Subject: Submersible LED spotlight for garden ponds

We sell to garden centres and need a submersible LED spotlight that stands on the pond floor and lights a plant, a statue or a waterfall. We expect to sell 50,000 a year. Owners will set it up and look after it themselves.

It runs from a separate 12 V AC garden transformer and may draw no more than 4 W. It comes with a narrow-beam LED lamp, no wider than 25 degrees. Owners must be able to swap this by hand, without tools, for any standard MR16 lamp with a GU5.3 base: rim 50 to 50.8 mm, length 45 to 50.5 mm over the pins, pins 1.5 mm thick at 5.33 mm centres. The lead is 5 m of H05RN-F 2 x 0.75, which varies from 5.7 to 7.4 mm across. It must stand a 50 N pull.

The light stays under water all season, down to 1.5 m, sealed to IP68. Expect water up to 25 °C, full sun in the shallows and frost to -10 °C when it is left on the bank.

It must sink on its own and press on the floor with at least 1 N. Its feet must fit a flat spot 180 mm across. It may stand no taller than 200 mm at any aim and weigh no more than 700 g without the lead.

The beam should aim in any compass direction, and from 25 degrees below level to straight up. People will pick the light up by its head, so the tilt, once set, must hold 0.3 N m.

Our own plant moulds plastics and assembles. It has no unscrewing cores.

## Design

**What decides the design**

Three loads matter. Water at 1.5 m presses with 0.15 bar. The tilt must hold 0.3 N m. The lead may be pulled with 50 N. Buoyancy is the fourth problem: a head that holds an MR16 lamp, its socket and air wants to float.

**1. Seal only the head**

The lamp, socket and cable end sit in one sealed housing. The tilt and swivel joints run wet outside it, so no moving part needs a seal. A lamp cast in resin would be simpler to seal, but the owner could not change it.

**2. Put the weight in the base**

- The head displaces about 0.32 litre and the whole light about 0.43 litre, both estimates.
- Two steel rings, 66 x 26 x 6 mm, weigh 272 g together (34.7 cm³ x 7.85).
- Without them the light would weigh 323 g, displace about 0.395 litre and float.
- With them it weighs 595 g and presses down with (0.595 - 0.43) x 9.81 = 1.6 N.

Concrete loses. Steel gains 237 g net of its own buoyancy. For the same gain, concrete at 2.3 g/cm³ would take about 180 cm³ and 420 g, and the light would weigh 740 g, over the limit. Concrete sized for the bare 1 N would pass, but with nothing in hand against rough estimates.

The rings lie in a trough under the base, covered by 1.5 mm of epoxy against rust. The base is 156 mm across on three feet, which stand without rocking. A 4 mm hole lets out most of the air caught above the arches.

**3. Hold any angle by friction**

A lug on the housing, 7.6 mm thick, lies in a 7.9 mm slot between two fork cheeks. An M4 bolt and a hand knob squeeze them together. A toothed joint would hold more but would aim only in steps.

The lug is relieved round the bolt, so the cheeks grip a ring of 8 mm mean radius. I estimate 270 N of bolt force from 0.5 N m on the knob, with 70 N of it spent on bending the cheeks. The rest holds 2 x 0.19 x 200 N x 0.008 m = 0.6 N m. The far end of the bolt is keyed into its cheek, so one hand can tighten the knob.

The pivot is 62 mm above the floor. A stop on the fork meets the lug with the beam upright. Downward, the bezel meets the base about 35 degrees below level, and two or three degrees sooner over a leg's ribs.

**4. Brake the swivel with an O-ring**

The fork's 10 mm spigot turns in the base. A screw draws a washer hard against the spigot's end, which leaves a fixed 2.5 mm gap to the base. A 3 mm O-ring in that gap pulls the fork's collar down on the base. The screw can be fully tight and the swivel still turns.

**5. Close the front by hand, with a fixed squeeze**

A flange with screws would need a tool, so a screwed bezel holds the window. A 63 x 2.5 mm silicone O-ring is stretched on the window's 64.8 mm spigot and seals on the housing's rim. The window comes to rest on the lamp ring and leaves a 1.9 mm gap. That squeezes the cord by about 23% however hard the owner turns.

The window is 2 mm polycarbonate, open over 57 mm. At 0.15 bar its stress is 1.24 x 0.015 x (28.6/2)² = 3.8 MPa, which is low for this plastic.

With no unscrewing cores, the bezel's thread must strip off its core. It is 0.95 mm deep, which stretches the bezel by 0.95/36 = 2.6%. Polypropylene takes that; I order a UV-stabilised impact grade for the frost. The threads still overlap by 0.75 mm over three turns.

**6. Bring in the cable without a gland nut**

With the beam upright, the housing's rear is 44 mm above the floor and the base's ribs below it reach about 30 mm. A standard gland for this cable stands about 20 mm proud and would hit them.

Instead, a tapered rubber bush seals the sheath and dams a fill of epoxy. A crimped clamp buried in the resin takes the pull. The housing narrows rearward, so a pull wedges the resin tighter. Two splices with solid centres stop water that creeps along the cores. The price is a cable that cannot be replaced.

**7. Seat every MR16 lamp**

The lamp's rim lies on a ledge in a loose ring, under three flexing hooks. The seat is 50.9 mm across. The socket hangs on leads; behind the longest lamp it still has 9.5 mm to the resin. A halogen MR16 fits too, but would break the 4 W limit and overheat the sealed head. The bezel must therefore be marked with the 4 W limit, which isn't in the model yet.

**8. The lamp supplied**

Three LEDs in series take about 8.45 V x 0.3 A = 2.5 W. Each has its own collimator for a narrow beam. One lens over all three would see a wide source and spread the light. The LED board is screwed to a die-cast heat sink with 24 fins. The driver sits behind it in the lamp base. The lamp draws about 3.4 W.

**How each piece is made**

- Base, knob, bolt head: moulded ASA, which stands sun. Hollow, with most faces drafted along the opening direction.
- Fork, housing: moulded PBT with 30% glass, stiff and little changed by water. The housing's mould splits in halves, so its ribs and the lug's edges run along the opening direction and its thread stops short of the parting line.
- Bezel: moulded PP. Its flutes are open toward the front, so the mould draws off along the axis.
- Window, collimators, lens holders, lamp ring: moulded polycarbonate. The clear parts are gated on their flanges.
- Heat sink: die-cast A380, drilled and tapped, with 2 degrees of draft on the fins.
- Face plate: stamped 5052 aluminium, anodised. Its 1.2 mm slots are narrower than the 1.5 mm sheet, so their punches need close guiding.
- Ballast rings: stamped from 6 mm steel.
- Lamp base: flame-retardant PBT, moulded over two headed brass pins.
- Gland bush: moulded EPDM.
- Boards: FR4, surface-mounted.
- Bought: O-rings, screws, bolt, washer, insert, socket, clamp, splices, epoxy, plug and cable.

**Assembly**

1. Solder the driver to the lamp base's pins. Screw base, heat sink and LED board together.
2. Add holders, collimators and face plate; test the lamp.
3. Thread the cable through housing and bush, then crimp on clamp and splices. Draw the bush home with about 60 N and pour the resin.
4. Pot the steel rings in the upturned base.
5. Snap the lamp into its ring, push on the socket and lay both in the housing.
6. Fit the O-ring on the window, add the bezel and test for leaks.
7. Fix the fork with brake ring, washer and screw.
8. Set the lug between the cheeks, push the bolt through and run on the knob.

**Check against the brief**

- Power, 4 W: not yet shown; I estimate 3.4 W. That allows 0.9 W for the driver's losses. The lamp's whole draw must be worked out for the highest LED voltage and current, then measured.
- Beam, 25 degrees: to be tested; I expect about 15.
- Lamp change without tools: met for a 50 mm rim, not yet met at 50.8 mm. The largest rim has only 0.1 mm of play in its seat, less than moulding scatter, so such lamps may be tight. Before release the seat must be widened until its smallest moulding still clears a 50.8 mm rim, and tried with both sizes, as the hooks then have less hold on a 50 mm rim.
- Lead pull, 50 N: to be tested.
- IP68 at 1.5 m: to be tested. Creep of the bezel may lower the seal's squeeze to about 18% over the years.
- Water at 25 °C: to be tested; I estimate 65 °C at the heat sink.
- Sun and frost: to be tested.
- Pressing on the floor, 1 N: met by estimate, 1.6 N; to be weighed in water. In a current it needs stones on its feet.
- Feet, 180 mm: met, 156 mm.
- Height, 200 mm: met. The bezel's edge swings 110 mm from the pivot, so the tallest aim is 62 + 110 = 172 mm.
- Mass, 700 g: met, 595 g.
- Aim: met, all round and from at least 30 degrees below level to upright.
- Tilt hold, 0.3 N m: to be tested; estimate 0.6 N m.

Two more weak spots. On a 7.4 mm cable the bush overfills its seat and may lift the splices almost to the resin's surface. The bush must be shortened until it fits its seat on that cable and still seals a 5.7 mm one, and the first samples must include both. The lamp's two wires pass a 9 mm hole in the heat sink without a grommet, so its edge must be tumbled smooth.

design.py (build123d, millimetres) builds the pieces and their assembly, and ends with product, the parts list, where each made piece names the folder of its shop programs. Its other words: bodies: what moves as one, the first standing still; joins: how the copies of a body hold; joints: a tree, each at 0 in the pose drawn; after: joints that move first; holds_by: the pair that keeps a setting, or hand, or load; stops: copies that meet at the end of a range; cables: drawn only; order: each copy with the way it comes from, and how far; show: about six seconds of the product at work; comes_out: pulls right out; in_place: wound, tied or threaded where it sits; yearly: how many are made in a year; spec: the ratings, loads, sizes and flows of such a product; lead: screwed in along its way.

FILE: design.py
from math import radians, tan

from build123d import *


WALL, BLEND, DRAFT, LEAST_DRAFT, PLAY = 2.5, 0.8, 1, 0.55, 0.2
YAW, TILT = 43, 27
UP = (Align.CENTER, Align.CENTER, Align.MIN)
DOWN = (Align.CENTER, Align.CENTER, Align.MAX)

# Base; heights from the floor
BASE_R, LIP_H, LEGS = 78, 2, 3
DOME_CENTRE, DOME_R, DOME_WALL = (18, -39.5), 70.5, 2.2
ARCH_R, ARCH_REACH = 65, 51
LEG_RIB_W, LEG_RIB_H, LEG_RIB_PITCH = 1.9, 2.2, 5.1
BOSS_R, BOSS_TOP = 17.6, 36
SLEEVE_R, SLEEVE_END, WEB = 7.8, 25, 1.5
AIR_HOLE, AIR_HOLE_Y = 4, 39  # lets the air out from under the dome
BALLAST_D, BALLAST_BORE, BALLAST_T, BALLAST_TOP, BALLASTS = 66, 26, 6, 26, 2  # sinks the air-filled head
TROUGH_R, TROUGH_WALL, RESIN_COVER = (11.2, 34), 1.1, 1.5  # the ballast lies in a trough, sealed in resin
RESIN_FACE = BALLAST_TOP - BALLASTS * BALLAST_T - RESIN_COVER
BRAKE_CORD, BRAKE_GAP = 3, 2.5  # the squeezed O-ring that brakes the swivel

# Fork; heights from the floor, x along the pivot
COLLAR_R, COLLAR_TOP, STEP_W, STEP_H, STEPS = 16.6, 45.8, 0.6, 0.4, 3
FORK_R, FORK_H, SLOT_W, CHEEK_X, SCOOP_R = 14.2, 26, 7.9, 7, 13.5
PIVOT_Z = 62
SPIGOT_D, SPIGOT_PILOT, SPIGOT_LEAD, CEILING = 10, 3.6, (4.4, 2), 44.8
SWIVEL_WASHER = (18, 5.5, 2)  # ISO 7094 M5
POCKET_D, POCKET_H, POCKET_PITCH = 3, 4.5, (14.2, 17)  # core out the cheeks' roots
STOP_W, STOP_Y, STOP_TOP = 3, (10, 13), 51.8  # stops the beam upright
SPIGOT_END, SLOT_FLOOR = SLEEVE_END - BRAKE_GAP, COLLAR_TOP + STEPS * STEP_H

# Knob and bolt head; z from the cheek outward
KNOB_R, KNOB_SKIRT, KNOB_WALL, KNOB_TURN = 11, 0.6, 1.8, -84
DIMPLE_R, DIMPLE_FLOOR, DIMPLE_LEAN = 28, 6.7, 49
BOLT_D, BOLT_L, BOLT_AF, BOLT_HEAD, BOLT_SEAT, BOLT_HOLE = 4, 25, 7, 2.8, 6, 4.4
INSERT_D, INSERT_L, BOLT_BOSS = 5, 5, 10.8
KEY_W, KEY_HOLE, KEY_R, KEY_L = 6.48, 6.4, 1, 2.8  # a square, pressed into its cheek, keys the bolt head

# Head; z along the beam from the lamp's face, y up
BEZEL_R, BEZEL_END, SHOULDER_R, SHOULDER_Z = 42, -32.5, 39.1, -2.6
NOSE_FOOT, NOSE_MID, NOSE_TIP, CREST_R = (38.3, -1.8), (36.6, 2.5), (32.1, 8.1), 1.2
OPENING_R, OPENING_Z = 30.5, 4.8
FLUTES, FLUTE_W, FLUTE_DEPTH, FLUTE_END, BEZEL_TURN = 30, 3.6, 0.7, -27, 3.5
NECK_R, THREAD_PITCH, THREAD_TURNS, THREAD_Z = 35.7, 3, 3, -18.5  # moulded thread, right-handed, tapered by the draft
THREAD_DEPTH, THREAD_CREST, THREAD_FLANK = 0.95, 0.6, 30  # shallow enough for a PP bezel to strip off its core
THREAD_START, THREAD_END = -7.5, -20.5
SKIRT_R, GROOVE_TOP = 32.7, 3.5  # the bezel's inner skirt presses the window's flange
PANE_T, PANE_EDGE, HAT_R = 2, 1.5, 30.2
FLANGE_R, FLANGE_Z, HAT_BORE, HAT_SPIGOT = 35.6, -4, 28.6, 1.6
GATE_FLAT = 35.1  # a flat on the window's flange keeps the gate's stub clear of the bezel
SEAL_SEAT, SEAL_CORD, SEAL_GAP = 64.8, 2.5, 1.9  # the 63 mm ring is stretched on its seat; 3 Nm on the bezel squeezes it to the stop
SEAL_BEAD, BEAD_DROP, SPIGOT_TIP = 0.2, 2.4, 31.9  # keeps the ring on the window
SEAL_Z = FLANGE_Z - PANE_T
RIM_Z, MOUTH_R, RING_FOOT, RING_UNDER = SEAL_Z - SEAL_GAP, 32.8, -10.5, -12.5
RING_SEATS, RING_SEAT_R = 6, 29.5  # ribs that carry the lamp ring
BODY_R, BODY_Z, BODY_L = 31, -29, 76
REAR_Z = -96
FINS, FIN_W, FIN_H, FIN_PITCH, FIN_START = 7, 1.7, 1.5, 4.1, -35  # the far side is the same
LUG_Y, LUG_Z, LUG_R, LUG_ROOT, LUG_T = -37, -78, 9, 11.5, 7.6
HUB_R, HUB_T, HUB_RELIEF = 9.5, 4.5, 14  # the cheeks grip the ring round the relief
RING_R, RING_BORE, RING_TOP, RING_TURN = 28.3, 25.45, 1.5, -14
LEDGE_R, NOTCH_W, HOOK_W, HOOK_T, HOOK_R, HOOK_TOP = 23.9, 9, 6.2, 1.1, 24.3, 2.5
RAMP_R, RING_LEAD = 26.15, 0.7  # lead a rim of 50 to 50.8 in
HOOK_Z = 0.3  # play that lets the hooks snap over the lamp's rim

# Cable entry and socket
CABLE_D, CORE_D, CORE_Y, SHEATH_END, RESIN_TOP = 6.4, 1.8, 1.3, -70, -63
CABLE_HOLE, THROAT_Z, BELL_R = 7.8, -85, 26
BOX_R, BOX_TOP, SEAT_R, SEAT_L = 7.4, -76, (4.5, 5.6), 8
BUSH_L, BUSH_BORE, BUSH_SQUEEZE = 4.5, 5.4, 0.1  # free sizes; the taper closes the bush on the sheath, and it lengthens into the room below
CLAMP_W, CLAMP_T, CLAMP_EAR = 5, 0.5, 3
SPLICE_D, SPLICE_L, SPLICE_Y, SPLICE_Z = 3, 8, 5, -67
SOCKET_D, SOCKET_H, LEAD_Y = 17, 10, 17  # it hangs on 80 mm leads, so it reaches any MR16 lamp (45 to 50.5 long) and comes out of the mouth with it
PLUG_D, PLUG_L, PLUG_AT = 16, 40, (11, 108, 8)

# Lamp; z from its face
LAMP_R, LAMP_RIM, LAMP_L = 25, 2.5, 45  # MR16 rim, and length over the pins
PLATE_R, PLATE_T, CENTRE_HOLE = 23.25, 1.5, 2
LENS_CIRCLE, LENS_HOLE = 12, 17
VENT_W, VENT_PATH = 1.2, [(16.8, -5.6), (13.8, -1.8), (13.8, 1.8), (16.8, 5.6)]
SCREW_CIRCLE, SCREW_D, SCREW_HOLE, COUNTERSINK, SCREW_HEAD = 20, 2, 2.2, 4.2, 3.8
SCREW_L, SCREW_TAP, SCREW_DRILL, DRILL_DEPTH, SCREW_BOSS = 6, 6, 1.6, 7.5, 4.6
LENS_FRONT, LENS_WELL, WELL_DEPTH = -0.2, 5.4, 3
LENS_CONE, LENS_FOOT, LENS_CURVE, LED_ROOM, LENS_BULGE = 16, 7, 30, 4, 1.3  # for a spot beam
LENS_FLANGE, LENS_SEAT, LENS_LEAD, FOCUS = 18.6, -2.7, 0.3, 0.3  # the lens's foot stands FOCUS above the board
HOLDER_LIP, HOLDER_FOOT, PEG_D, PEG_L, PEG_HOLE, PEG_AT = 1.2, 1.6, 1.2, 1.3, 1.5, (2.5, 3.5)
BOARD_T, LED_BOARD_R, LED_Z, WIRE_HOLE, WIRE_D = 1.6, 17.1, -9.5, 4, 1.2
PLATE_SEAT = -PLATE_T - PLAY  # clear of the plate, whose screws clamp the lenses
CUP_R, CUP_FLOOR_R, CUP_WALL, FLOOR_T, FLOOR_HOLE = 21.8, 20, 1.7, 2, 9
FLOOR_Z = LED_Z - BOARD_T
SINK_FINS, SINK_FIN_T, SINK_FIN_R, SINK_END, CAST_DRAFT = 24, 1.1, 17.5, -27, 2
FIX_CIRCLE, FIX_HOLE, FIX_L, POST_D, PILOT = 14.3, 2.4, 9.5, 4.8, 1.85
PIN_D, PIN_PITCH, PIN_OUT, PIN_IN = 1.5, 5.33, 7, 10.5  # GU5.3 base
NOSE_END = PIN_OUT - LAMP_L
CAP_R, CAP_WALL, CAP_TOP, CAP_END, CAP_NOSE = 13.8, 1.5, FLOOR_Z - FLOOR_T, NOSE_END + 4.5, (14, 9)
DRIVER_R, DRIVER_Z = 11.5, CAP_END + 3.1
PIN_R, PIN_COLLAR_R, PIN_COLLAR_Z, PIN_HOLE, NOSE_FLOOR = PIN_D / 2, 1.3, (1.1, 1.9), 1.7, 3
PIN_PROFILE = [(0, -PIN_OUT), (PIN_R - 0.2, -PIN_OUT), (PIN_R, 0.5 - PIN_OUT), (PIN_R, PIN_COLLAR_Z[0]),
               *[(PIN_COLLAR_R, z) for z in PIN_COLLAR_Z], (PIN_R, PIN_COLLAR_Z[1]), (PIN_R, PIN_IN), (0, PIN_IN)]
LED_PADS, DRIVER_PADS = [(4.5, 1.7), (4.5, -1.7)], [(9.4, 2.6), (-5.6, 8.2)]  # plus and minus


def section(*points):
    """A half section of (radius, z) points, to revolve about z; a third number rounds that corner."""
    face = Face(Wire.make_polygon([(r, 0, z) for r, z, *_ in points]))
    for r, z, blend in (point for point in points if len(point) == 3):
        face = face.fillet_2d(blend, face.vertices().sort_by_distance((r, 0, z))[:1])
    return face


def lean(height, angle=DRAFT):
    return height * tan(radians(angle))


def pilot(d, depth):
    """A drafted core pin, d across at its root on z = 0."""
    return Solid.make_cone(d / 2, d / 2 - lean(depth, LEAST_DRAFT), depth)


def dome(offset):
    with BuildPart() as part:
        with BuildSketch(Plane.XZ):
            with Locations(DOME_CENTRE):
                Circle(DOME_R + offset)
            with Locations((BOSS_R - WALL / 2, 0)):
                Rectangle(BASE_R, BASE_R, align=Align.MIN, mode=Mode.INTERSECT)
        revolve(axis=Axis.Z)
    return part.part


def leg_ribs():
    centre = (DOME_CENTRE[0], 0, DOME_CENTRE[1])
    with BuildPart() as part:
        with BuildSketch(Plane(centre, x_dir=(0, 1, 0), z_dir=(1, 0, 0.03))):
            with Locations((0, DOME_R - 0.5)), GridLocations(LEG_RIB_PITCH, 0, 3, 1):
                Trapezoid(LEG_RIB_W, LEG_RIB_H + 0.5, 85, align=(Align.CENTER, Align.MIN))
        revolve(axis=Axis(centre, (0, 1, 0)), revolution_arc=62)
        Cylinder(BASE_R - 0.2, BOSS_TOP, align=UP, mode=Mode.INTERSECT)
    return part.part


def make_base():
    with BuildPart() as base:
        add(dome(0))
        Cylinder(BASE_R, LIP_H, align=UP)
        with PolarLocations(0, LEGS, -90):
            add(leg_ribs())
        add(dome(-DOME_WALL), mode=Mode.SUBTRACT)
        Cylinder(BOSS_R, LIP_H, align=UP, mode=Mode.SUBTRACT)
        with PolarLocations(ARCH_REACH + ARCH_R, LEGS, 90):
            Cone(ARCH_R - lean(BOSS_TOP / 2, 2), ARCH_R + lean(BOSS_TOP / 2, 2), BOSS_TOP, align=UP, mode=Mode.SUBTRACT)
        with Locations((0, AIR_HOLE_Y)):
            Cylinder(AIR_HOLE / 2, BOSS_TOP, align=UP, mode=Mode.SUBTRACT)
        # Boss, with a ribbed sleeve for the fork's spigot
        under, foot, bore = BOSS_TOP - WALL, DOME_CENTRE[1] + DOME_R - DOME_WALL - 0.5, SPIGOT_D / 2 + PLAY / 2
        revolve(section((bore + 0.1, SLEEVE_END), (SLEEVE_R, SLEEVE_END), (SLEEVE_R + 0.2, under, BLEND), (BOSS_R - WALL, under, BLEND), (BOSS_R - WALL + 0.2, foot),
                        (BOSS_R + 0.15, foot), (BOSS_R, BOSS_TOP), (bore, BOSS_TOP)), Axis.Z)
        # The ballast rests on the ribs, between the trough's two walls
        with BuildSketch(Plane.XY.offset(under)), PolarLocations((SLEEVE_R + BOSS_R - WALL) / 2, 2 * LEGS, 30):
            Rectangle(BOSS_R - SLEEVE_R, WEB)
        extrude(amount=BALLAST_TOP - under, taper=DRAFT)
        for radius, top in ((TROUGH_R[0] - TROUGH_WALL, under), (TROUGH_R[1], foot - 0.5)):
            edge, draft = RESIN_FACE - 1, lean(top - RESIN_FACE + 1, LEAST_DRAFT)
            revolve(section((radius, edge), (radius + TROUGH_WALL, edge), (radius + TROUGH_WALL + draft, top), (radius - draft, top)), Axis.Z)
    return base.part


def scoop():
    """The room for the knob, on the +x side of the fork."""
    return Plane.YZ.offset(CHEEK_X) * Pos(0, PIVOT_Z) * Solid.make_cone(SCOOP_R, SCOOP_R + lean(BASE_R / 2), BASE_R / 2)


def make_fork():
    with BuildPart() as fork:
        with BuildSketch(Plane.XZ):
            with Locations((0, COLLAR_TOP)):
                Ellipse(FORK_R, FORK_H)
                Rectangle(FORK_R, FORK_H, align=Align.MIN, mode=Mode.INTERSECT)
        revolve(axis=Axis.Z)
        with BuildSketch(Plane.XY.offset(SLOT_FLOOR)):
            Rectangle(SLOT_W - 2 * lean(PIVOT_Z - SLOT_FLOOR, LEAST_DRAFT), 2 * COLLAR_R)
        extrude(amount=FORK_H, taper=-LEAST_DRAFT, mode=Mode.SUBTRACT)
        with PolarLocations(0, 2):
            add(scoop(), mode=Mode.SUBTRACT)
        # Stepped collar and tilt stop
        with Locations((0, 0, BOSS_TOP)):
            Cone(COLLAR_R + 0.1, COLLAR_R - 0.1, COLLAR_TOP - BOSS_TOP, align=UP)
        for step in range(1, STEPS + 1):
            with Locations((0, 0, COLLAR_TOP)):
                Cylinder(COLLAR_R - step * STEP_W, step * STEP_H, align=UP)
        with BuildSketch(Plane.XY.offset(STOP_TOP)), Locations((0, sum(STOP_Y) / 2)):
            Rectangle(STOP_W, STOP_Y[1] - STOP_Y[0])
        extrude(amount=SLOT_FLOOR - STOP_TOP, taper=-DRAFT)
        # Hollow underside with the spigot
        inside, spigot = COLLAR_R - WALL, SPIGOT_D / 2
        revolve(section((spigot, BOSS_TOP), (inside + 0.2, BOSS_TOP), (inside, CEILING, BLEND), (spigot + 0.1, CEILING, BLEND)), Axis.Z, mode=Mode.SUBTRACT)
        revolve(section((0, SPIGOT_END), (spigot - 0.1, SPIGOT_END), (spigot, BOSS_TOP), (0, BOSS_TOP)), Axis.Z)
        with BuildSketch(Plane.XY.offset(CEILING)), PolarLocations((spigot + inside) / 2, 4):
            Rectangle(inside - spigot + 1, WEB)
        extrude(amount=BOSS_TOP + 1 - CEILING, taper=DRAFT)
        with Locations((0, 0, SPIGOT_END)):
            add(pilot(SPIGOT_PILOT, CEILING - SPIGOT_END), mode=Mode.SUBTRACT)
            add(pilot(*SPIGOT_LEAD), mode=Mode.SUBTRACT)
        with Locations((0, 0, CEILING)), GridLocations(*POCKET_PITCH, 2, 2):
            Cone(POCKET_D / 2 + lean(POCKET_H, 3), POCKET_D / 2, POCKET_H, align=UP, mode=Mode.SUBTRACT)
        # Pivot holes: round on the knob's side, square on the other
        with BuildSketch(Plane.YZ), Locations((0, PIVOT_Z)):
            Circle(BOLT_HOLE / 2)
        extrude(amount=CHEEK_X, mode=Mode.SUBTRACT)
        with BuildSketch(Plane.YZ), Locations((0, PIVOT_Z)):
            RectangleRounded(KEY_HOLE, KEY_HOLE, KEY_R)
        extrude(amount=-CHEEK_X, mode=Mode.SUBTRACT)
    return fork.part


def button(radius):
    with BuildPart() as part:
        with BuildSketch(Plane.XZ):
            with BuildLine():
                Polyline((0, KNOB_SKIRT + radius), (0, 0), (radius, 0), (radius, KNOB_SKIRT))
                RadiusArc((radius, KNOB_SKIRT), (0, KNOB_SKIRT + radius), -radius)
            make_face()
        revolve(axis=Axis.Z)
    return part.part


def dimples(more=0):
    return [Pos(0, 0, KNOB_SKIRT) * Rot(0, side * DIMPLE_LEAN, 0) * Pos(0, 0, DIMPLE_FLOOR + DIMPLE_R) * Rot(90, 0, 90) * Solid.make_sphere(DIMPLE_R + more) for side in (1, -1)]


def make_knob():
    """A dome with two finger dimples, cored out on both sides of the insert."""
    with BuildPart() as hollow:
        add(button(KNOB_R - KNOB_WALL))
        add(dimples(KNOB_WALL), mode=Mode.SUBTRACT)
        Cone(INSERT_D, INSERT_D + lean(KNOB_R), KNOB_R, align=UP, mode=Mode.SUBTRACT)
        Box(KNOB_R * 2, INSERT_D, KNOB_R, align=UP, mode=Mode.SUBTRACT)
    with BuildPart() as knob:
        add(button(KNOB_R))
        add(dimples() + [hollow.part], mode=Mode.SUBTRACT)
        revolve(section((0, 0), (INSERT_D / 2, 0), (INSERT_D / 2, INSERT_L), (BOLT_HOLE / 2, INSERT_L), (BOLT_HOLE / 2, INSERT_L + 1), (0, INSERT_L + 3)), Axis.Z, mode=Mode.SUBTRACT)
    return knob.part


def make_bolt_head():
    with BuildPart() as head:
        add(button(KNOB_R))
        add(button(KNOB_R - KNOB_WALL), mode=Mode.SUBTRACT)
        Cone(BOLT_BOSS / 2, BOLT_BOSS / 2 + lean(KNOB_R), KNOB_R - 1, align=UP)
        with BuildSketch():
            RectangleRounded(KEY_W, KEY_W, KEY_R)
        extrude(amount=-KEY_L)
        with Locations((0, 0, BOLT_SEAT)):
            add(make_hex_bolt(), mode=Mode.SUBTRACT)
    return head.part


def make_disc(outside, bore, thickness):
    with BuildPart() as disc:
        with BuildSketch():
            Circle(outside / 2)
            Circle(bore / 2, mode=Mode.SUBTRACT)
        extrude(amount=thickness)
    return disc.part


def make_ballast():
    return make_disc(BALLAST_D, BALLAST_BORE, BALLAST_T)


def neck(z):
    return NECK_R + lean(RIM_Z - z)


def thread_ridge(root, depth, z, turns):
    """A trapezoidal ridge with a drafted crest, which starts toward -y at the height z; a negative depth points inward."""
    sunk, crest, half = root - depth / 4, root + depth, THREAD_CREST / 2
    foot = half + lean(abs(crest - sunk), THREAD_FLANK)
    profile = section((sunk, -foot), (crest + lean(half, 5), -half), (crest - lean(half, 5), half), (sunk, foot))
    helix = Edge.make_helix(THREAD_PITCH, turns * THREAD_PITCH, root, angle=-DRAFT)
    return Pos(0, 0, z) * Rot(0, 0, -90) * Solid.sweep(profile, helix, is_frenet=True)


def half_turn(z):
    """A ridge of the housing's thread, which runs out before the mould's parting line."""
    with BuildPart() as ridge:
        add(thread_ridge(neck(z), THREAD_DEPTH, z, 0.5))
        with BuildSketch(Plane.YZ):
            Rectangle(2 * (neck(z) - PLAY), 2 * BEZEL_R)
        extrude(amount=BEZEL_R, taper=3 * DRAFT, mode=Mode.INTERSECT)
    return ridge.part


def body(offset, front, rear):
    """The housing's bullet shape, grown by offset, between two heights."""
    with BuildPart() as part:
        with BuildSketch(Plane.XZ):
            with Locations((0, BODY_Z)):
                Ellipse(BODY_R + offset, BODY_L + offset)
            with Locations((0, rear)):
                Rectangle(2 * BODY_R, front - rear, align=Align.MIN, mode=Mode.INTERSECT)
        revolve(axis=Axis.Z)
    return part.part


def housing_room():
    """The inside of the housing, less the ring's seats and the box round the cable."""
    with BuildPart() as room:
        add(body(-WALL, BODY_Z, REAR_Z + WALL))
        fillet(room.edges().sort_by(Axis.Z)[0], BLEND)
        revolve(section((0, RIM_Z), (MOUTH_R, RIM_Z), (MOUTH_R - 0.2, THREAD_END), (BODY_R - WALL, BODY_Z), (0, BODY_Z)), Axis.Z)
        with BuildSketch(Plane.XY.offset(RING_UNDER)), PolarLocations(MOUTH_R, RING_SEATS, 30):
            Rectangle(2 * (MOUTH_R - RING_SEAT_R), WEB)
        extrude(amount=BODY_Z - RING_UNDER, taper=-LEAST_DRAFT, mode=Mode.SUBTRACT)
        floor = REAR_Z + WALL
        revolve(section((0, floor), (BOX_R + 1.5, floor), (BOX_R + 0.3, floor + 4), (BOX_R, BOX_TOP), (0, BOX_TOP)), Axis.Z, mode=Mode.SUBTRACT)
    return room.part


def bush_seat():
    hole, shoulder = CABLE_HOLE / 2, BOX_TOP - SEAT_L
    return Solid.revolve(section((0, THROAT_Z), (hole, THROAT_Z), (hole, shoulder), (SEAT_R[0], shoulder), (SEAT_R[1], BOX_TOP), (0, BOX_TOP)), 360, Axis.Z)


def bell_mouth():
    hole, depth = CABLE_HOLE / 2, THROAT_Z - REAR_Z
    with BuildPart() as bell:
        with BuildSketch(Plane.XZ):
            with Locations((0, REAR_Z)):
                Rectangle(2 * BOX_R, depth, align=Align.MIN)
            with Locations((hole + BELL_R, THROAT_Z + lean(BELL_R))):
                Circle(BELL_R, mode=Mode.SUBTRACT)
        revolve(axis=Axis.Z)
    return bell.part


def lug():
    """Pocketed between its rims, hub ring and middle rib, and relieved round the bolt on each side."""
    with BuildPart() as part:
        with BuildSketch(Plane.YZ) as outline:
            with Locations((LUG_Y, LUG_Z)):
                Circle(LUG_R)
            Polygon((LUG_Y, LUG_Z + LUG_R), (LUG_Y, LUG_Z - LUG_R), (-BOX_R, LUG_Z - LUG_ROOT), (-BOX_R, LUG_Z + LUG_ROOT), align=None)
        extrude(amount=LUG_T / 2, taper=DRAFT)
        with BuildSketch(Plane.YZ.offset(WALL / 2)):
            offset(outline.sketch_local, -WALL)
            with Locations((LUG_Y, LUG_Z)):
                Circle(HUB_R, mode=Mode.SUBTRACT)
                Rectangle(2 * BODY_R, WALL, mode=Mode.SUBTRACT)
        extrude(amount=LUG_T, mode=Mode.SUBTRACT)
        with Locations(Plane.YZ * Pos(LUG_Y, LUG_Z)):
            Cylinder(BOLT_HOLE / 2, LUG_T, align=UP, mode=Mode.SUBTRACT)
            with Locations((0, 0, HUB_T / 2)):
                Cylinder(HUB_RELIEF / 2, LUG_T, align=UP, mode=Mode.SUBTRACT)
        mirror(about=Plane.YZ)
    return part.part

def make_housing():
    with BuildPart() as housing:
        add(body(FIN_H, FIN_START, REAR_Z))
        with BuildSketch(), GridLocations(0, FIN_PITCH, 1, FINS):  # drafted toward both halves of the mould
            middle = FIN_W / 2 + lean(BODY_R - WALL, LEAST_DRAFT)
            tip = middle - lean(BEZEL_R, LEAST_DRAFT)
            Polygon((BEZEL_R, tip), (0, middle), (-BEZEL_R, tip), (-BEZEL_R, -tip), (0, -middle), (BEZEL_R, -tip))
        extrude(amount=REAR_Z, mode=Mode.INTERSECT)
        add([body(0, BODY_Z, REAR_Z), lug()])
        revolve(section((0, RIM_Z), (NECK_R - PLAY, RIM_Z), *[(neck(z), z) for z in (RIM_Z - PLAY, THREAD_END + 1)], (BODY_R, BODY_Z), (0, BODY_Z)), Axis.Z)
        add([Rot(0, 0, 180 * k) * half_turn(THREAD_Z + k * THREAD_PITCH / 2) for k in range(2 * THREAD_TURNS)])
        add([housing_room(), bush_seat(), bell_mouth()], mode=Mode.SUBTRACT)
        fillet(housing.faces().sort_by(Axis.Z)[0].inner_wires()[0].edges(), WALL)
    return housing.part


def make_bezel():
    bore, slope = NECK_R + PLAY, (BEZEL_R - SHOULDER_R) / (SHOULDER_Z - BEZEL_END)
    rear, front = ((neck(z) + PLAY + THREAD_DEPTH, z) for z in (THREAD_END, THREAD_START))
    flank = THREAD_Z - THREAD_CREST - lean(THREAD_DEPTH - PLAY, THREAD_FLANK)  # the seal holds it against the housing's ridge
    with BuildPart() as bezel:
        with BuildSketch(Plane.XZ) as profile:
            with BuildLine():
                Polyline(NOSE_FOOT, (SHOULDER_R, SHOULDER_Z), (BEZEL_R, BEZEL_END), (BEZEL_R - WALL, BEZEL_END), (rear[0] + 1, THREAD_END - 2), rear, front,
                         (bore + 0.1, SEAL_Z), (bore, SHOULDER_Z), (SKIRT_R + 1.3, GROOVE_TOP - 0.5), (SKIRT_R + PLAY, GROOVE_TOP),
                         (SKIRT_R, FLANGE_Z), (OPENING_R + PLAY, FLANGE_Z), (OPENING_R, OPENING_Z), NOSE_TIP)
                ThreePointArc(NOSE_TIP, NOSE_MID, NOSE_FOOT)
            make_face()
            fillet(profile.vertices().sort_by(Axis.Y)[-1], CREST_R)
        revolve(axis=Axis.Z)
        with BuildPart(mode=Mode.PRIVATE) as flute:
            with BuildSketch(Plane((SHOULDER_R - FLUTE_DEPTH, 0, SHOULDER_Z), x_dir=(0, 1, 0), z_dir=(1, 0, slope))):
                RectangleRounded(FLUTE_W, 2 * (SHOULDER_Z - FLUTE_END), 1.2)
            extrude(amount=1.5 * FLUTE_DEPTH, taper=-40)
        with PolarLocations(0, FLUTES, BEZEL_TURN):
            add(flute.part, mode=Mode.SUBTRACT)
        add(thread_ridge(neck(flank) + PLAY + THREAD_DEPTH, -THREAD_DEPTH, flank, THREAD_TURNS))
    return bezel.part


def make_window():
    """A clear hat: its spigot carries the seal behind a bead, and bottoms on the lamp ring, which limits the squeeze."""
    spigot = SEAL_SEAT / 2
    with BuildPart() as window:
        revolve(section((0, OPENING_Z), (0, OPENING_Z - PANE_T), (HAT_BORE - PLAY, OPENING_Z - PANE_T, BLEND), (HAT_BORE, SEAL_Z), (spigot - HAT_SPIGOT - 0.1, SEAL_Z, BLEND),
                        (spigot - HAT_SPIGOT, RING_FOOT), (SPIGOT_TIP, RING_FOOT), (spigot + SEAL_BEAD, SEAL_Z - BEAD_DROP), (spigot, SEAL_Z - SEAL_GAP), (spigot, SEAL_Z, BLEND / 2),
                        (FLANGE_R, SEAL_Z), (FLANGE_R, FLANGE_Z),
                        (HAT_R + PLAY, FLANGE_Z, PLAY), (HAT_R, OPENING_Z, PANE_EDGE)), Axis.Z)
        split(bisect_by=Plane.YZ.offset(GATE_FLAT), keep=Keep.BOTTOM)
    return window.part


def hook_lanes():
    with BuildPart() as lanes:
        with BuildSketch(Plane.XY.offset(RING_UNDER)), PolarLocations(RING_BORE, 3):
            Rectangle(NOTCH_W, HOOK_W)
        extrude(amount=HOOK_TOP - RING_UNDER, taper=DRAFT)
    return lanes.part


def make_lamp_ring():
    """The lamp's rim lies on a ledge, under three hooks that flex in notches."""
    seat, root = -LAMP_RIM, RING_BORE + PLAY
    with BuildPart() as hooks:
        revolve(section((root, RING_UNDER), (root + HOOK_T + PLAY, RING_UNDER), (RING_BORE + HOOK_T, HOOK_TOP), (RAMP_R, HOOK_TOP), (HOOK_R, HOOK_Z + 0.3), (HOOK_R, HOOK_Z), (RING_BORE, HOOK_Z)), Axis.Z)
        add(hook_lanes(), mode=Mode.INTERSECT)
    with BuildPart() as ring:
        revolve(section((RING_BORE + 0.05, RING_TOP - RING_LEAD), (RING_BORE + RING_LEAD, RING_TOP), (RING_R - 0.1, RING_TOP), (RING_R + 0.1, RING_FOOT, BLEND), (MOUTH_R - 2 * PLAY, RING_FOOT), (MOUTH_R - 2 * PLAY, RING_UNDER),
                        (root, RING_UNDER), (RING_BORE, seat - WEB), (LEDGE_R, seat - WEB), (LEDGE_R, seat), (RING_BORE, seat)), Axis.Z)
        with BuildSketch(Plane.XY.offset(RING_FOOT)), PolarLocations(RING_BORE, 3):
            Rectangle(NOTCH_W, NOTCH_W)
        extrude(amount=HOOK_TOP - RING_FOOT, taper=-DRAFT, mode=Mode.SUBTRACT)
        add(hooks.part)
    return ring.part


def make_heat_sink(tapped=True):
    seat, outside, depth = PLATE_R + PLAY / 2, CUP_R + CUP_WALL, PLATE_SEAT - FLOOR_Z
    with BuildPart() as sink:
        with BuildSketch(Plane.XY.offset(SINK_END)), PolarLocations(SINK_FIN_R, SINK_FINS, 180 / SINK_FINS):  # the lamp base's posts stand between fins
            Rectangle(outside - SINK_FIN_R, SINK_FIN_T, align=(Align.MIN, Align.CENTER))
        extrude(amount=-LAMP_RIM - SINK_END, taper=-CAST_DRAFT)
        with Locations((0, 0, SINK_END)):
            Cone(CUP_R - 1, outside, -LAMP_RIM - SINK_END, align=UP, mode=Mode.INTERSECT)
        revolve(section((0, CAP_TOP), (CUP_FLOOR_R + CUP_WALL - 0.5, CAP_TOP), (outside + 0.2, -LAMP_RIM), (LAMP_R, -LAMP_RIM), (LAMP_R, -0.3), (LAMP_R - 0.3, 0), (0, 0)), Axis.Z)
        with BuildPart(mode=Mode.SUBTRACT) as cup:
            with Locations((0, 0, FLOOR_Z)):
                Cone(CUP_FLOOR_R, CUP_R, depth, align=UP)
            fillet(cup.edges().sort_by(Axis.Z)[0], 1)
            with Locations((0, 0, FLOOR_Z)), PolarLocations(SCREW_CIRCLE, 3):
                Cone(SCREW_BOSS / 2 + lean(depth, 2.5), SCREW_BOSS / 2, depth, align=UP, mode=Mode.SUBTRACT)
            Cone(seat, seat + lean(-PLATE_SEAT, CAST_DRAFT), -PLATE_SEAT, align=DOWN)
        with BuildSketch(Plane.XY.offset(CAP_TOP)):
            Circle(FLOOR_HOLE / 2)
            with PolarLocations(FIX_CIRCLE, 3):
                Circle((FIX_HOLE + PLAY) / 2)
        extrude(amount=FLOOR_T, taper=-CAST_DRAFT, mode=Mode.SUBTRACT)
        if tapped:
            with Locations((0, 0, PLATE_SEAT)), PolarLocations(SCREW_CIRCLE, 3):
                Cylinder(SCREW_D / 2, SCREW_TAP, align=DOWN, mode=Mode.SUBTRACT)
                Cylinder(SCREW_DRILL / 2, DRILL_DEPTH, align=DOWN, mode=Mode.SUBTRACT)
    return sink.part


def vent():
    with BuildSketch() as slot:
        for a, b in zip(VENT_PATH, VENT_PATH[1:]):
            SlotCenterPoint((Vector(a) + b) / 2, b, VENT_W)
    return slot.sketch


def make_face_plate():
    with BuildPart() as plate:
        with BuildSketch():
            Circle(PLATE_R)
            Circle(CENTRE_HOLE / 2, mode=Mode.SUBTRACT)
            with PolarLocations(LENS_CIRCLE, 3, 60):
                Circle(LENS_HOLE / 2, mode=Mode.SUBTRACT)
            with PolarLocations(0, 3):
                add(vent(), mode=Mode.SUBTRACT)
        extrude(amount=-PLATE_T)
        with PolarLocations(SCREW_CIRCLE, 3):
            CounterSinkHole(SCREW_HOLE / 2, COUNTERSINK / 2, counter_sink_angle=90)
    return plate.part


def make_collimator():
    well, flange, face, foot = LENS_WELL / 2, LENS_FLANGE / 2, (LENS_HOLE - PLAY) / 2, LED_Z + FOCUS
    roof = foot + LED_ROOM
    with BuildPart() as lens:
        with BuildSketch(Plane.XZ):
            with BuildLine():
                Polyline((0, roof - LENS_BULGE), (0, LENS_FRONT - WELL_DEPTH), (well - 0.1, LENS_FRONT - WELL_DEPTH), (well, LENS_FRONT), (face - LENS_LEAD, LENS_FRONT),
                         (face, LENS_FRONT - LENS_LEAD), (face, -PLATE_T), (flange, -PLATE_T), (flange, LENS_SEAT), (LENS_CONE / 2, LENS_SEAT))
                RadiusArc((LENS_CONE / 2, LENS_SEAT), (LENS_FOOT / 2, foot), LENS_CURVE)
                Polyline((LENS_FOOT / 2, foot), (well + 0.1, foot), (well, roof))
                TangentArc((0, roof - LENS_BULGE), (well, roof), tangent=(1, 0))
            make_face()
        revolve(axis=Axis.Z)
    return lens.part


def pegs():
    return [Pos(PEG_AT[0], side * PEG_AT[1]) for side in (1, -1)]


def peg_holes():
    return [place * peg for place in PolarLocations(LENS_CIRCLE, 3, 60) for peg in pegs()]


def make_lens_holder():
    top, foot = (LENS_CONE + PLAY) / 2, LENS_FOOT / 2
    with BuildPart() as holder:
        with BuildSketch(Plane.XZ):
            with BuildLine():
                inside = RadiusArc((top, LENS_SEAT), (foot, LED_Z), LENS_CURVE)
                outside = RadiusArc((top + HOLDER_LIP, LENS_SEAT), (foot + HOLDER_FOOT, LED_Z), LENS_CURVE)
                for end in (0, 1):
                    Line(inside @ end, outside @ end)
            make_face()
        revolve(axis=Axis.Z)
        with Locations((0, 0, LED_Z)), Locations(pegs()):
            Cylinder(PEG_D / 2, PEG_L, align=DOWN)
    return holder.part


def make_led_board():
    with BuildPart() as board:
        add(make_disc(2 * LED_BOARD_R, WIRE_HOLE, BOARD_T))
        with PolarLocations(FIX_CIRCLE, 3):
            Hole(FIX_HOLE / 2)
        with Locations(peg_holes()):
            Hole(PEG_HOLE / 2)
    return board.part


def make_driver_board():
    with BuildPart() as board:
        Cylinder(DRIVER_R, BOARD_T, align=UP)
        with GridLocations(PIN_PITCH, 0, 2, 1):
            Hole(PIN_HOLE / 2)
    return board.part


def make_pin():
    with BuildPart() as pin:
        revolve(section(*PIN_PROFILE), Axis.Z)
    return pin.part


def lamp_pins():
    return [Pos(side * PIN_PITCH / 2, 0, NOSE_END) * make_pin() for side in (1, -1)]


def make_lamp_base():
    inside, narrow, floor = CAP_R - CAP_WALL, lean(CAP_TOP - CAP_END), CAP_END + CAP_WALL
    with BuildPart() as cap:
        with Locations((0, 0, CAP_END)):
            Cone(CAP_R - narrow, CAP_R, CAP_TOP - CAP_END, align=UP)
        with Locations((0, 0, CAP_TOP)), PolarLocations(FIX_CIRCLE, 3):
            Cone(POST_D / 2 - 0.15, POST_D / 2, FIX_L, align=DOWN)
            add(pilot(PILOT, FIX_L - CAP_WALL), rotation=(180, 0, 0), mode=Mode.SUBTRACT)
        with BuildSketch(Plane.XY.offset(CAP_END)):
            RectangleRounded(*CAP_NOSE, 3)
        extrude(amount=NOSE_END - CAP_END, taper=DRAFT)
        revolve(section((0, CAP_TOP), (inside, CAP_TOP), (inside - narrow, DRIVER_Z), (DRIVER_R - 0.5, DRIVER_Z), (DRIVER_R - 0.5, floor), (0, floor)), Axis.Z, mode=Mode.SUBTRACT)
        with BuildSketch(Plane.XY.offset(floor)):
            RectangleRounded(*(size - 2 * CAP_WALL for size in CAP_NOSE), 1.5)
        extrude(amount=NOSE_END + NOSE_FLOOR - floor, taper=DRAFT, mode=Mode.SUBTRACT)
        add(lamp_pins(), mode=Mode.SUBTRACT)
    return cap.part


def make_gland_bush():
    bore, top = BUSH_BORE / 2, SEAT_R[1] + BUSH_SQUEEZE
    tip = top - (SEAT_R[1] - SEAT_R[0]) * BUSH_L / SEAT_L
    with BuildPart() as bush:
        revolve(section((bore, -BUSH_L), (tip, -BUSH_L), (top, 0), (bore, 0)), Axis.Z)
    return bush.part


# Bought parts
def make_hex_bolt():
    with BuildPart() as bolt:
        with BuildSketch():
            RegularPolygon(BOLT_AF / 2, 6, major_radius=False)
        extrude(amount=BOLT_HEAD)
        Cylinder(BOLT_D / 2, BOLT_L, align=DOWN)
    return bolt.part


def make_o_ring(bore, cord):
    with BuildPart() as ring:
        Torus((bore + cord) / 2, cord / 2)
    return ring.part


def make_tapping_screw(d, length, head, height):
    with BuildPart() as screw:
        revolve(section((0, -length), (0.1 * d, -length), (d / 2, 0.8 * d - length), (d / 2, 0), (head / 2, 0), (head / 2, height / 2), (head / 3, height), (0, height)), Axis.Z)
    return screw.part


def make_plate_screw():
    head, shank = SCREW_HEAD / 2, SCREW_D / 2
    with BuildPart() as screw:
        revolve(section((0, -SCREW_L), (shank, -SCREW_L), (shank, shank - head), (head, 0), (0, 0)), Axis.Z)
        with PolarLocations(0, 2, 0, 180):
            Box(2, 0.5, 0.8, align=DOWN, mode=Mode.SUBTRACT)
    return screw.part


def make_socket():  # GU5.3 contacts
    with BuildPart() as socket:
        Cylinder(SOCKET_D / 2, SOCKET_H, align=DOWN)
        with GridLocations(PIN_PITCH, 0, 2, 1):
            Hole(PIN_D / 2, PIN_OUT + 1)
    return socket.part


def make_cord_clamp():
    outside = CABLE_D / 2 + CLAMP_T
    with BuildPart() as clamp:
        with BuildSketch():
            Circle(outside)
            with Locations((outside, 0)):
                RectangleRounded(1.5 * CLAMP_EAR, CLAMP_EAR, 1)
            Circle(CABLE_D / 2, mode=Mode.SUBTRACT)
        extrude(amount=CLAMP_W)
    return clamp.part


def make_splice():
    with BuildPart() as splice:
        Cylinder(SPLICE_D / 2, SPLICE_L, align=UP)
    return splice.part


def splice_places():
    return [Pos(0, side * SPLICE_Y, SPLICE_Z) * Rot(-side * 90, 0, 0) for side in (1, -1)]


def make_potting():
    """Covers the cord clamp, the sheath's end and both bare splices."""
    bend = RESIN_TOP - SPLICE_Z
    with BuildPart() as resin:
        add(housing_room())
        split(bisect_by=Plane.XY.offset(RESIN_TOP), keep=Keep.BOTTOM)
        add([Pos(0, 0, BOX_TOP) * make_cord_clamp(), *(place * make_splice() for place in splice_places())], mode=Mode.SUBTRACT)
        with Locations((0, 0, SHEATH_END)):
            Cylinder(CABLE_D / 2, SHEATH_END - BOX_TOP, align=DOWN, mode=Mode.SUBTRACT)
        for side in (1, -1):
            with BuildSketch(Plane.XY.offset(RESIN_TOP)), Locations((0, side * LEAD_Y)):
                Circle(CORE_D / 2)
            revolve(axis=Axis((0, side * (LEAD_Y - bend), RESIN_TOP), (-side, 0, 0)), revolution_arc=90, mode=Mode.SUBTRACT)
    return resin.part


def make_ballast_potting():
    with BuildPart() as resin:
        with Locations((0, 0, RESIN_FACE)):
            add(make_disc(2 * TROUGH_R[1], 2 * TROUGH_R[0], BOSS_TOP - WALL - RESIN_FACE))
        add([make_base(), Pos(0, 0, BALLAST_TOP) * make_disc(BALLAST_D, BALLAST_BORE, -BALLASTS * BALLAST_T)], mode=Mode.SUBTRACT)
    return resin.solids().sort_by(SortBy.VOLUME)[-1]


def make_plug():
    with BuildPart() as plug:
        revolve(section((0, 0), (4, 0), (6, 12), (6, PLUG_L - 14), (PLUG_D / 2, PLUG_L - 14), (PLUG_D / 2, PLUG_L), (6, PLUG_L), (6, PLUG_L - 9), (0, PLUG_L - 9)), Axis.Z)
        with Locations((0, 0, PLUG_L - 9)), GridLocations(5, 0, 2, 1):
            Cylinder(1, 7, align=UP)
    return plug.part


FORK = Rot(0, 0, -YAW)
PIVOT = FORK * Pos(0, 0, PIVOT_Z)
HEAD = PIVOT * Rot(90 - TILT, 0, 0) * Pos(0, -LUG_Y, -LUG_Z)
NEAR, FAR = PIVOT * Rot(0, 90, 0), PIVOT * Rot(0, -90, 0)
KNOB = NEAR * Pos(0, 0, CHEEK_X) * Rot(0, 0, KNOB_TURN)


def round_head(radius, z, count=3, start=0):
    return [HEAD * Rot(0, 0, start + k * 360 / count) * Pos(radius, 0, z) for k in range(count)]

if __name__ == "__main__":
    collimator, plate_screw, pin, splice = make_collimator(), make_plate_screw(), make_pin(), make_splice()
    ballast, lens_holder, board_screw = make_ballast(), make_lens_holder(), make_tapping_screw(2.2, FIX_L, 4.2, 1.8)
    assembly = Compound(children=[
        Location() * make_base(),  # Base-1
        FORK * make_fork(),  # Fork-1
        Pos(0, 0, SPIGOT_END + BRAKE_GAP / 2) * make_o_ring(SPIGOT_D, BRAKE_CORD),  # Brake ring-1
        Pos(0, 0, SPIGOT_END - SWIVEL_WASHER[2]) * make_disc(*SWIVEL_WASHER),  # Swivel washer-1
        Pos(0, 0, SPIGOT_END - SWIVEL_WASHER[2]) * Rot(180, 0, 0) * make_tapping_screw(4.2, 16, 8, 3.5),  # Swivel screw-1
        *[Pos(0, 0, BALLAST_TOP - (k + 1) * BALLAST_T) * ballast for k in range(BALLASTS)],  # Ballast
        Location() * make_ballast_potting(),  # Ballast potting-1
        FAR * Pos(0, 0, CHEEK_X) * make_bolt_head(),  # Bolt head-1
        FAR * Pos(0, 0, CHEEK_X + BOLT_SEAT) * make_hex_bolt(),  # Pivot bolt-1
        KNOB * make_knob(),  # Knob-1
        KNOB * Rot(180, 0, 0) * make_disc(INSERT_D, BOLT_D, -INSERT_L),  # Knob insert-1
        HEAD * make_housing(),  # Housing-1
        HEAD * make_bezel(),  # Bezel-1
        HEAD * make_window(),  # Window-1
        HEAD * Pos(0, 0, SEAL_Z - SEAL_GAP / 2) * make_o_ring(SEAL_SEAT, SEAL_CORD),  # Main seal-1
        HEAD * Rot(0, 0, RING_TURN) * make_lamp_ring(),  # Lamp ring-1
        HEAD * make_heat_sink(),  # Heat sink-1
        HEAD * make_face_plate(),  # Face plate-1
        *[place * plate_screw for place in round_head(SCREW_CIRCLE, (SCREW_HEAD - COUNTERSINK) / 2)],  # Plate screw
        *[place * collimator for place in round_head(LENS_CIRCLE, 0, start=60)],  # Collimator
        *[place * lens_holder for place in round_head(LENS_CIRCLE, 0, start=60)],  # Lens holder
        HEAD * Pos(0, 0, FLOOR_Z) * make_led_board(),  # LED board-1
        *[place * board_screw for place in round_head(FIX_CIRCLE, LED_Z)],  # Board screw
        HEAD * make_lamp_base(),  # Lamp base-1
        HEAD * Pos(0, 0, DRIVER_Z) * make_driver_board(),  # Driver board-1
        *[place * pin for place in round_head(PIN_PITCH / 2, NOSE_END, 2)],  # Pin
        HEAD * Pos(0, 0, NOSE_END) * make_socket(),  # Socket-1
        HEAD * Pos(0, 0, BOX_TOP) * make_gland_bush(),  # Gland bush-1
        HEAD * Pos(0, 0, BOX_TOP) * make_cord_clamp(),  # Cord clamp-1
        *[HEAD * place * splice for place in splice_places()],  # Splice
        HEAD * make_potting(),  # Potting-1
        Pos(PLUG_AT) * Rot(-90, 0, 0) * make_plug(),  # Plug-1
    ])


def on_head(x, y, z):
    return list((HEAD * Pos(x, y, z)).position)


def wire(d, finish, *through):
    """A lead inside the head: its points, each with the way it runs there."""
    return {"d": d, "finish": finish, "through": [["head", on_head(*at), list(Vector(on_head(*way)) - HEAD.position)] for at, way in through]}


def made(folder, material, finish, **more):
    return {"folder": folder, "material": material, "finish": finish, **more}


def thread(male, d, pitch, start, end):
    return {"male": male, "d": d, "pitch": pitch, "from": [0, 0, start], "to": [0, 0, end]}


def copies(name, count):
    return [f"{name}-{k + 1}" for k in range(count)]


def put(names, way, travel):
    return {"put": names, "from": list(way), "travel": travel}


BEAM, ACROSS, SKY = HEAD.z_axis.direction, PIVOT.x_axis.direction, Vector(0, 0, 1)
product = {
    "name": "Submersible three-LED pond spotlight",
    "yearly": 50000,
    "pieces": {
        "Base": made("base", "ASA", "black plastic"),
        "Fork": made("fork", "PBT-GF30", "black plastic"),
        "Ballast": made("ballast", "mild steel S235", "steel"),
        "Bolt head": made("bolt_head", "ASA", "black plastic"),
        "Knob": made("knob", "ASA", "black plastic"),
        "Housing": made("housing", "PBT-GF30", "black plastic"),
        "Bezel": made("bezel", "PP", "black plastic"),
        "Window": made("window", "PC", "clear"),
        "Lamp ring": made("lamp_ring", "PC", "black plastic"),
        "Heat sink": made("heat_sink", "aluminium A380", "aluminium"),
        "Face plate": made("face_plate", "aluminium 5052-H32", "aluminium"),
        "Collimator": made("collimator", "PC", "clear"),
        "Lens holder": made("lens_holder", "PC", "white plastic"),
        "LED board": made("led_board", "FR4", "white plastic"),
        "Driver board": made("driver_board", "FR4", "green plastic"),
        "Lamp base": made("lamp_base", "PBT-GF30 V0", "white plastic"),
        "Pin": made("pin", "brass C260", "nickel"),
        "Gland bush": made("gland_bush", "rubber EPDM", "black rubber"),
        "Brake ring": {"bought": "ORING 10x3", "material": "rubber EPDM"},
        "Swivel screw": {"bought": "TAPPING 4.2x16", "material": "stainless steel 304", "finish": "stainless steel"},
        "Swivel washer": {"bought": "extra large washer ISO 7094 M5", "material": "stainless steel 304", "finish": "stainless steel", "grams": 3.6},
        "Pivot bolt": {"bought": "ISO4017 M4x25", "material": "stainless steel 304", "finish": "stainless steel"},
        "Knob insert": {"bought": "INSERT M4x5"},
        "Main seal": {"bought": "ORING 63x2.5 silicone 40 Shore A", "material": "silicone"},
        "Plate screw": {"bought": "cross-recessed countersunk screw ISO 7046 M2 x 6", "material": "stainless steel 304", "finish": "stainless steel", "grams": 0.2, "threads": [thread(True, 2, 0.4, -1, -SCREW_L)]},
        "Board screw": {"bought": "TAPPING 2.2x9.5"},
        "Socket": {"bought": "GU5.3 ceramic lamp holder with sprung contacts and silicone leads, 12 V 2 A", "material": "ceramic", "finish": "white ceramic", "grams": 6},
        "Splice": {"bought": "bare butt crimp terminal 0.75 mm2 with a solid centre", "material": "copper", "finish": "tin", "grams": 0.3},
        "Cord clamp": {"bought": "crimp-on cord clamp for 5.5 to 7.5 mm", "material": "stainless steel 304", "finish": "stainless steel", "grams": 0.8},
        "Potting": {"bought": "two-part epoxy potting resin", "material": "epoxy", "finish": "black plastic", "grams": 44},
        "Ballast potting": {"bought": "two-part epoxy potting compound", "material": "epoxy", "finish": "black plastic", "grams": 19},
        "Plug": {"bought": "two-pin IP68 plug with cap nut, 12 V 2 A, on H05RN-F 2 x 0.75 cable", "material": "PVC", "finish": "black plastic", "grams": 12},
    },
    "bodies": {
        "base": ["Base-1", "Ballast potting-1", *copies("Ballast", BALLASTS)],
        "fork": ["Fork-1", "Brake ring-1", "Swivel washer-1", "Swivel screw-1", "Bolt head-1", "Pivot bolt-1"],
        "knob": ["Knob-1", "Knob insert-1"],
        "head": ["Housing-1", "Bezel-1", "Window-1", "Main seal-1", "Lamp ring-1", "Heat sink-1", "Face plate-1", "LED board-1", "Lamp base-1", "Driver board-1", "Socket-1", "Potting-1", "Gland bush-1", "Cord clamp-1",
                 *copies("Plate screw", 3), *copies("Collimator", 3), *copies("Lens holder", 3), *copies("Board screw", 3), *copies("Pin", 2), *copies("Splice", 2)],
    },
    "joins": [
        ["Knob insert-1", "Knob-1", "press"],  # knurled and melted in
        ["Bolt head-1", "Pivot bolt-1", "overmould"], ["Bolt head-1", "Fork-1", "press"], ["Heat sink-1", "Lamp ring-1", "snap"], ["Gland bush-1", "Housing-1", "press"],
        *[["Potting-1", name, "glue"] for name in ("Housing-1", "Cord clamp-1", *copies("Splice", 2))],
        *[["Ballast potting-1", name, "glue"] for name in ("Base-1", *copies("Ballast", BALLASTS))],
        *[["Lamp base-1", name, "overmould"] for name in copies("Pin", 2)],
        *[["Driver board-1", name, "solder"] for name in copies("Pin", 2)],
        *[["Socket-1", name, "press"] for name in copies("Pin", 2)],  # its sprung contacts grip the pins
    ],
    "joints": [
        {"name": "swivel", "type": "hinge", "on": "base", "moves": "fork", "at": [0, 0, BOSS_TOP], "axis": [0, 0, 1], "holds_by": ["Brake ring-1", "Base-1"]},
        {"name": "knob", "type": "screw", "on": "fork", "moves": "knob", "at": [0, 0, PIVOT_Z], "axis": list(ACROSS), "pitch": 0.7, "range": [0, 2700], "comes_out": True},
        {"name": "tilt", "type": "hinge", "on": "fork", "moves": "head", "at": [0, 0, PIVOT_Z], "axis": list(-ACROSS), "range": [-62, 90 - TILT], "after": {"knob": 180}, "holds_by": ["Fork-1", "Housing-1"]},
    ],
    "stops": [{"joint": "tilt", "at": 90 - TILT, "between": ["Housing-1", "Fork-1"]}, {"joint": "tilt", "at": -62, "between": ["Bezel-1", "Base-1"]}],
    "cables": [
        # The lead is 5 m long and lies loose on the pond's floor; it is drawn short
        {"d": CABLE_D, "finish": "black rubber", "through": [["head", on_head(0, 0, SHEATH_END), list(-BEAM)], ["head", on_head(0, 0, REAR_Z), list(-BEAM)],
                                                             ["base", [14, 68, 56], [-0.5, 0.3, -0.8]], ["base", list(PLUG_AT), [0, 1, 0]]]},
        *[wire(CORE_D, f"{colour} plastic", ((0, side * CORE_Y, SHEATH_END), SKY), ((0, side * SPLICE_Y, SPLICE_Z), (0, side, 0))) for side, colour in ((1, "brown"), (-1, "blue"))],
        *[wire(CORE_D, "white rubber", ((0, side * (SPLICE_Y + SPLICE_L), SPLICE_Z), (0, side, 0)), ((0, side * LEAD_Y, RESIN_TOP), SKY), ((side * LEAD_Y, side * 8, -55), (0, -side, 0)),
               ((side * 8, -side * LEAD_Y, -55), (-side, 0, 0)), ((0, -side * 4.5, NOSE_END - SOCKET_H), SKY)) for side in (1, -1)],
        *[wire(WIRE_D, f"{colour} plastic", ((*start, DRIVER_Z + BOARD_T), SKY), ((0, end[1] / 2, CAP_TOP), SKY), ((0, end[1] / 2, LED_Z + 0.5), SKY), ((*end, LED_Z), -SKY))
          for start, end, colour in zip(DRIVER_PADS, LED_PADS, ("red", "blue"))],
    ],
    "order": [
        {"group": "housing", "steps": [{"put": ["Housing-1"]}, put(["Gland bush-1"], BEAM, 80), put(["Cord clamp-1"], BEAM, 75), put(copies("Splice", 2), BEAM, 65), {"put": ["Potting-1"], "in_place": "poured"}]},
        {"group": "lamp base", "steps": [{"put": copies("Pin", 2)}, put(["Lamp base-1"], -BEAM, 40), put(["Driver board-1"], BEAM, 25)]},
        {"group": "lamp", "steps": [{"put": ["Heat sink-1"]}, put(["@lamp base"], -BEAM, 20), put(["LED board-1"], BEAM, 20), put(copies("Board screw", 3), BEAM, 25), put(copies("Lens holder", 3), BEAM, 15),
                                    put(copies("Collimator", 3), BEAM, 15), put(["Face plate-1"], BEAM, 10), put(copies("Plate screw", 3), BEAM, 10), put(["Lamp ring-1"], -BEAM, 55), put(["Socket-1"], -BEAM, 10)]},
        {"group": "window", "steps": [{"put": ["Window-1"]}, put(["Main seal-1"], -BEAM, 10)]},
        {"group": "head", "steps": [{"put": ["@housing"]}, put(["@lamp"], BEAM, 45), put(["@window"], BEAM, 20), {**put(["Bezel-1"], BEAM, 42), "lead": THREAD_PITCH, "at": on_head(0, 0, 0)}]},
        {"group": "bolt", "steps": [{"put": ["Pivot bolt-1"]}, put(["Bolt head-1"], -ACROSS, 15)]},
        {"group": "knob", "steps": [{"put": ["Knob-1"]}, put(["Knob insert-1"], -ACROSS, 8)]},
        {"put": ["Base-1"]}, *[put([name], -SKY, 30) for name in copies("Ballast", BALLASTS)], {"put": ["Ballast potting-1"], "in_place": "poured"},
        put(["Fork-1"], SKY, 15), put(["Brake ring-1"], -SKY, 30), put(["Swivel washer-1"], -SKY, 30), put(["Swivel screw-1"], -SKY, 40),
        put(["@head"], SKY, 30), put(["@bolt"], -ACROSS, 30), put(["@knob"], ACROSS, 15), put(["Plug-1"], SKY, 20),
    ],
    "show": [{"light": True, "seconds": 0.8}, {"move": {"knob": 180}, "seconds": 0.6}, {"move": {"tilt": 60}, "seconds": 1.2}, {"move": {"tilt": -30}, "seconds": 1.4}, {"move": {"tilt": 0}, "seconds": 0.6},
             {"move": {"knob": 0}, "seconds": 0.5}, {"move": {"swivel": 90}, "seconds": 1}, {"move": {"swivel": 0}, "seconds": 0.9}],
    # 12 V AC from a separate safety transformer, which holds the fuse and is not drawn
    "spec": {"volts": 12, "watts": 3.4, "ip": 68, "grams": 595,
             "loads": [{"joint": "tilt", "newton_metres": 0.3}, {"in": "Housing-1", "bar": 0.2}, {"on": "Cord clamp-1", "newtons": 60, "way": list(-BEAM)},
                       {"on": "Bezel-1", "newtons": 50, "way": list(ACROSS), "at": on_head(-BEZEL_R, 0, BEZEL_END / 2)}]},
}
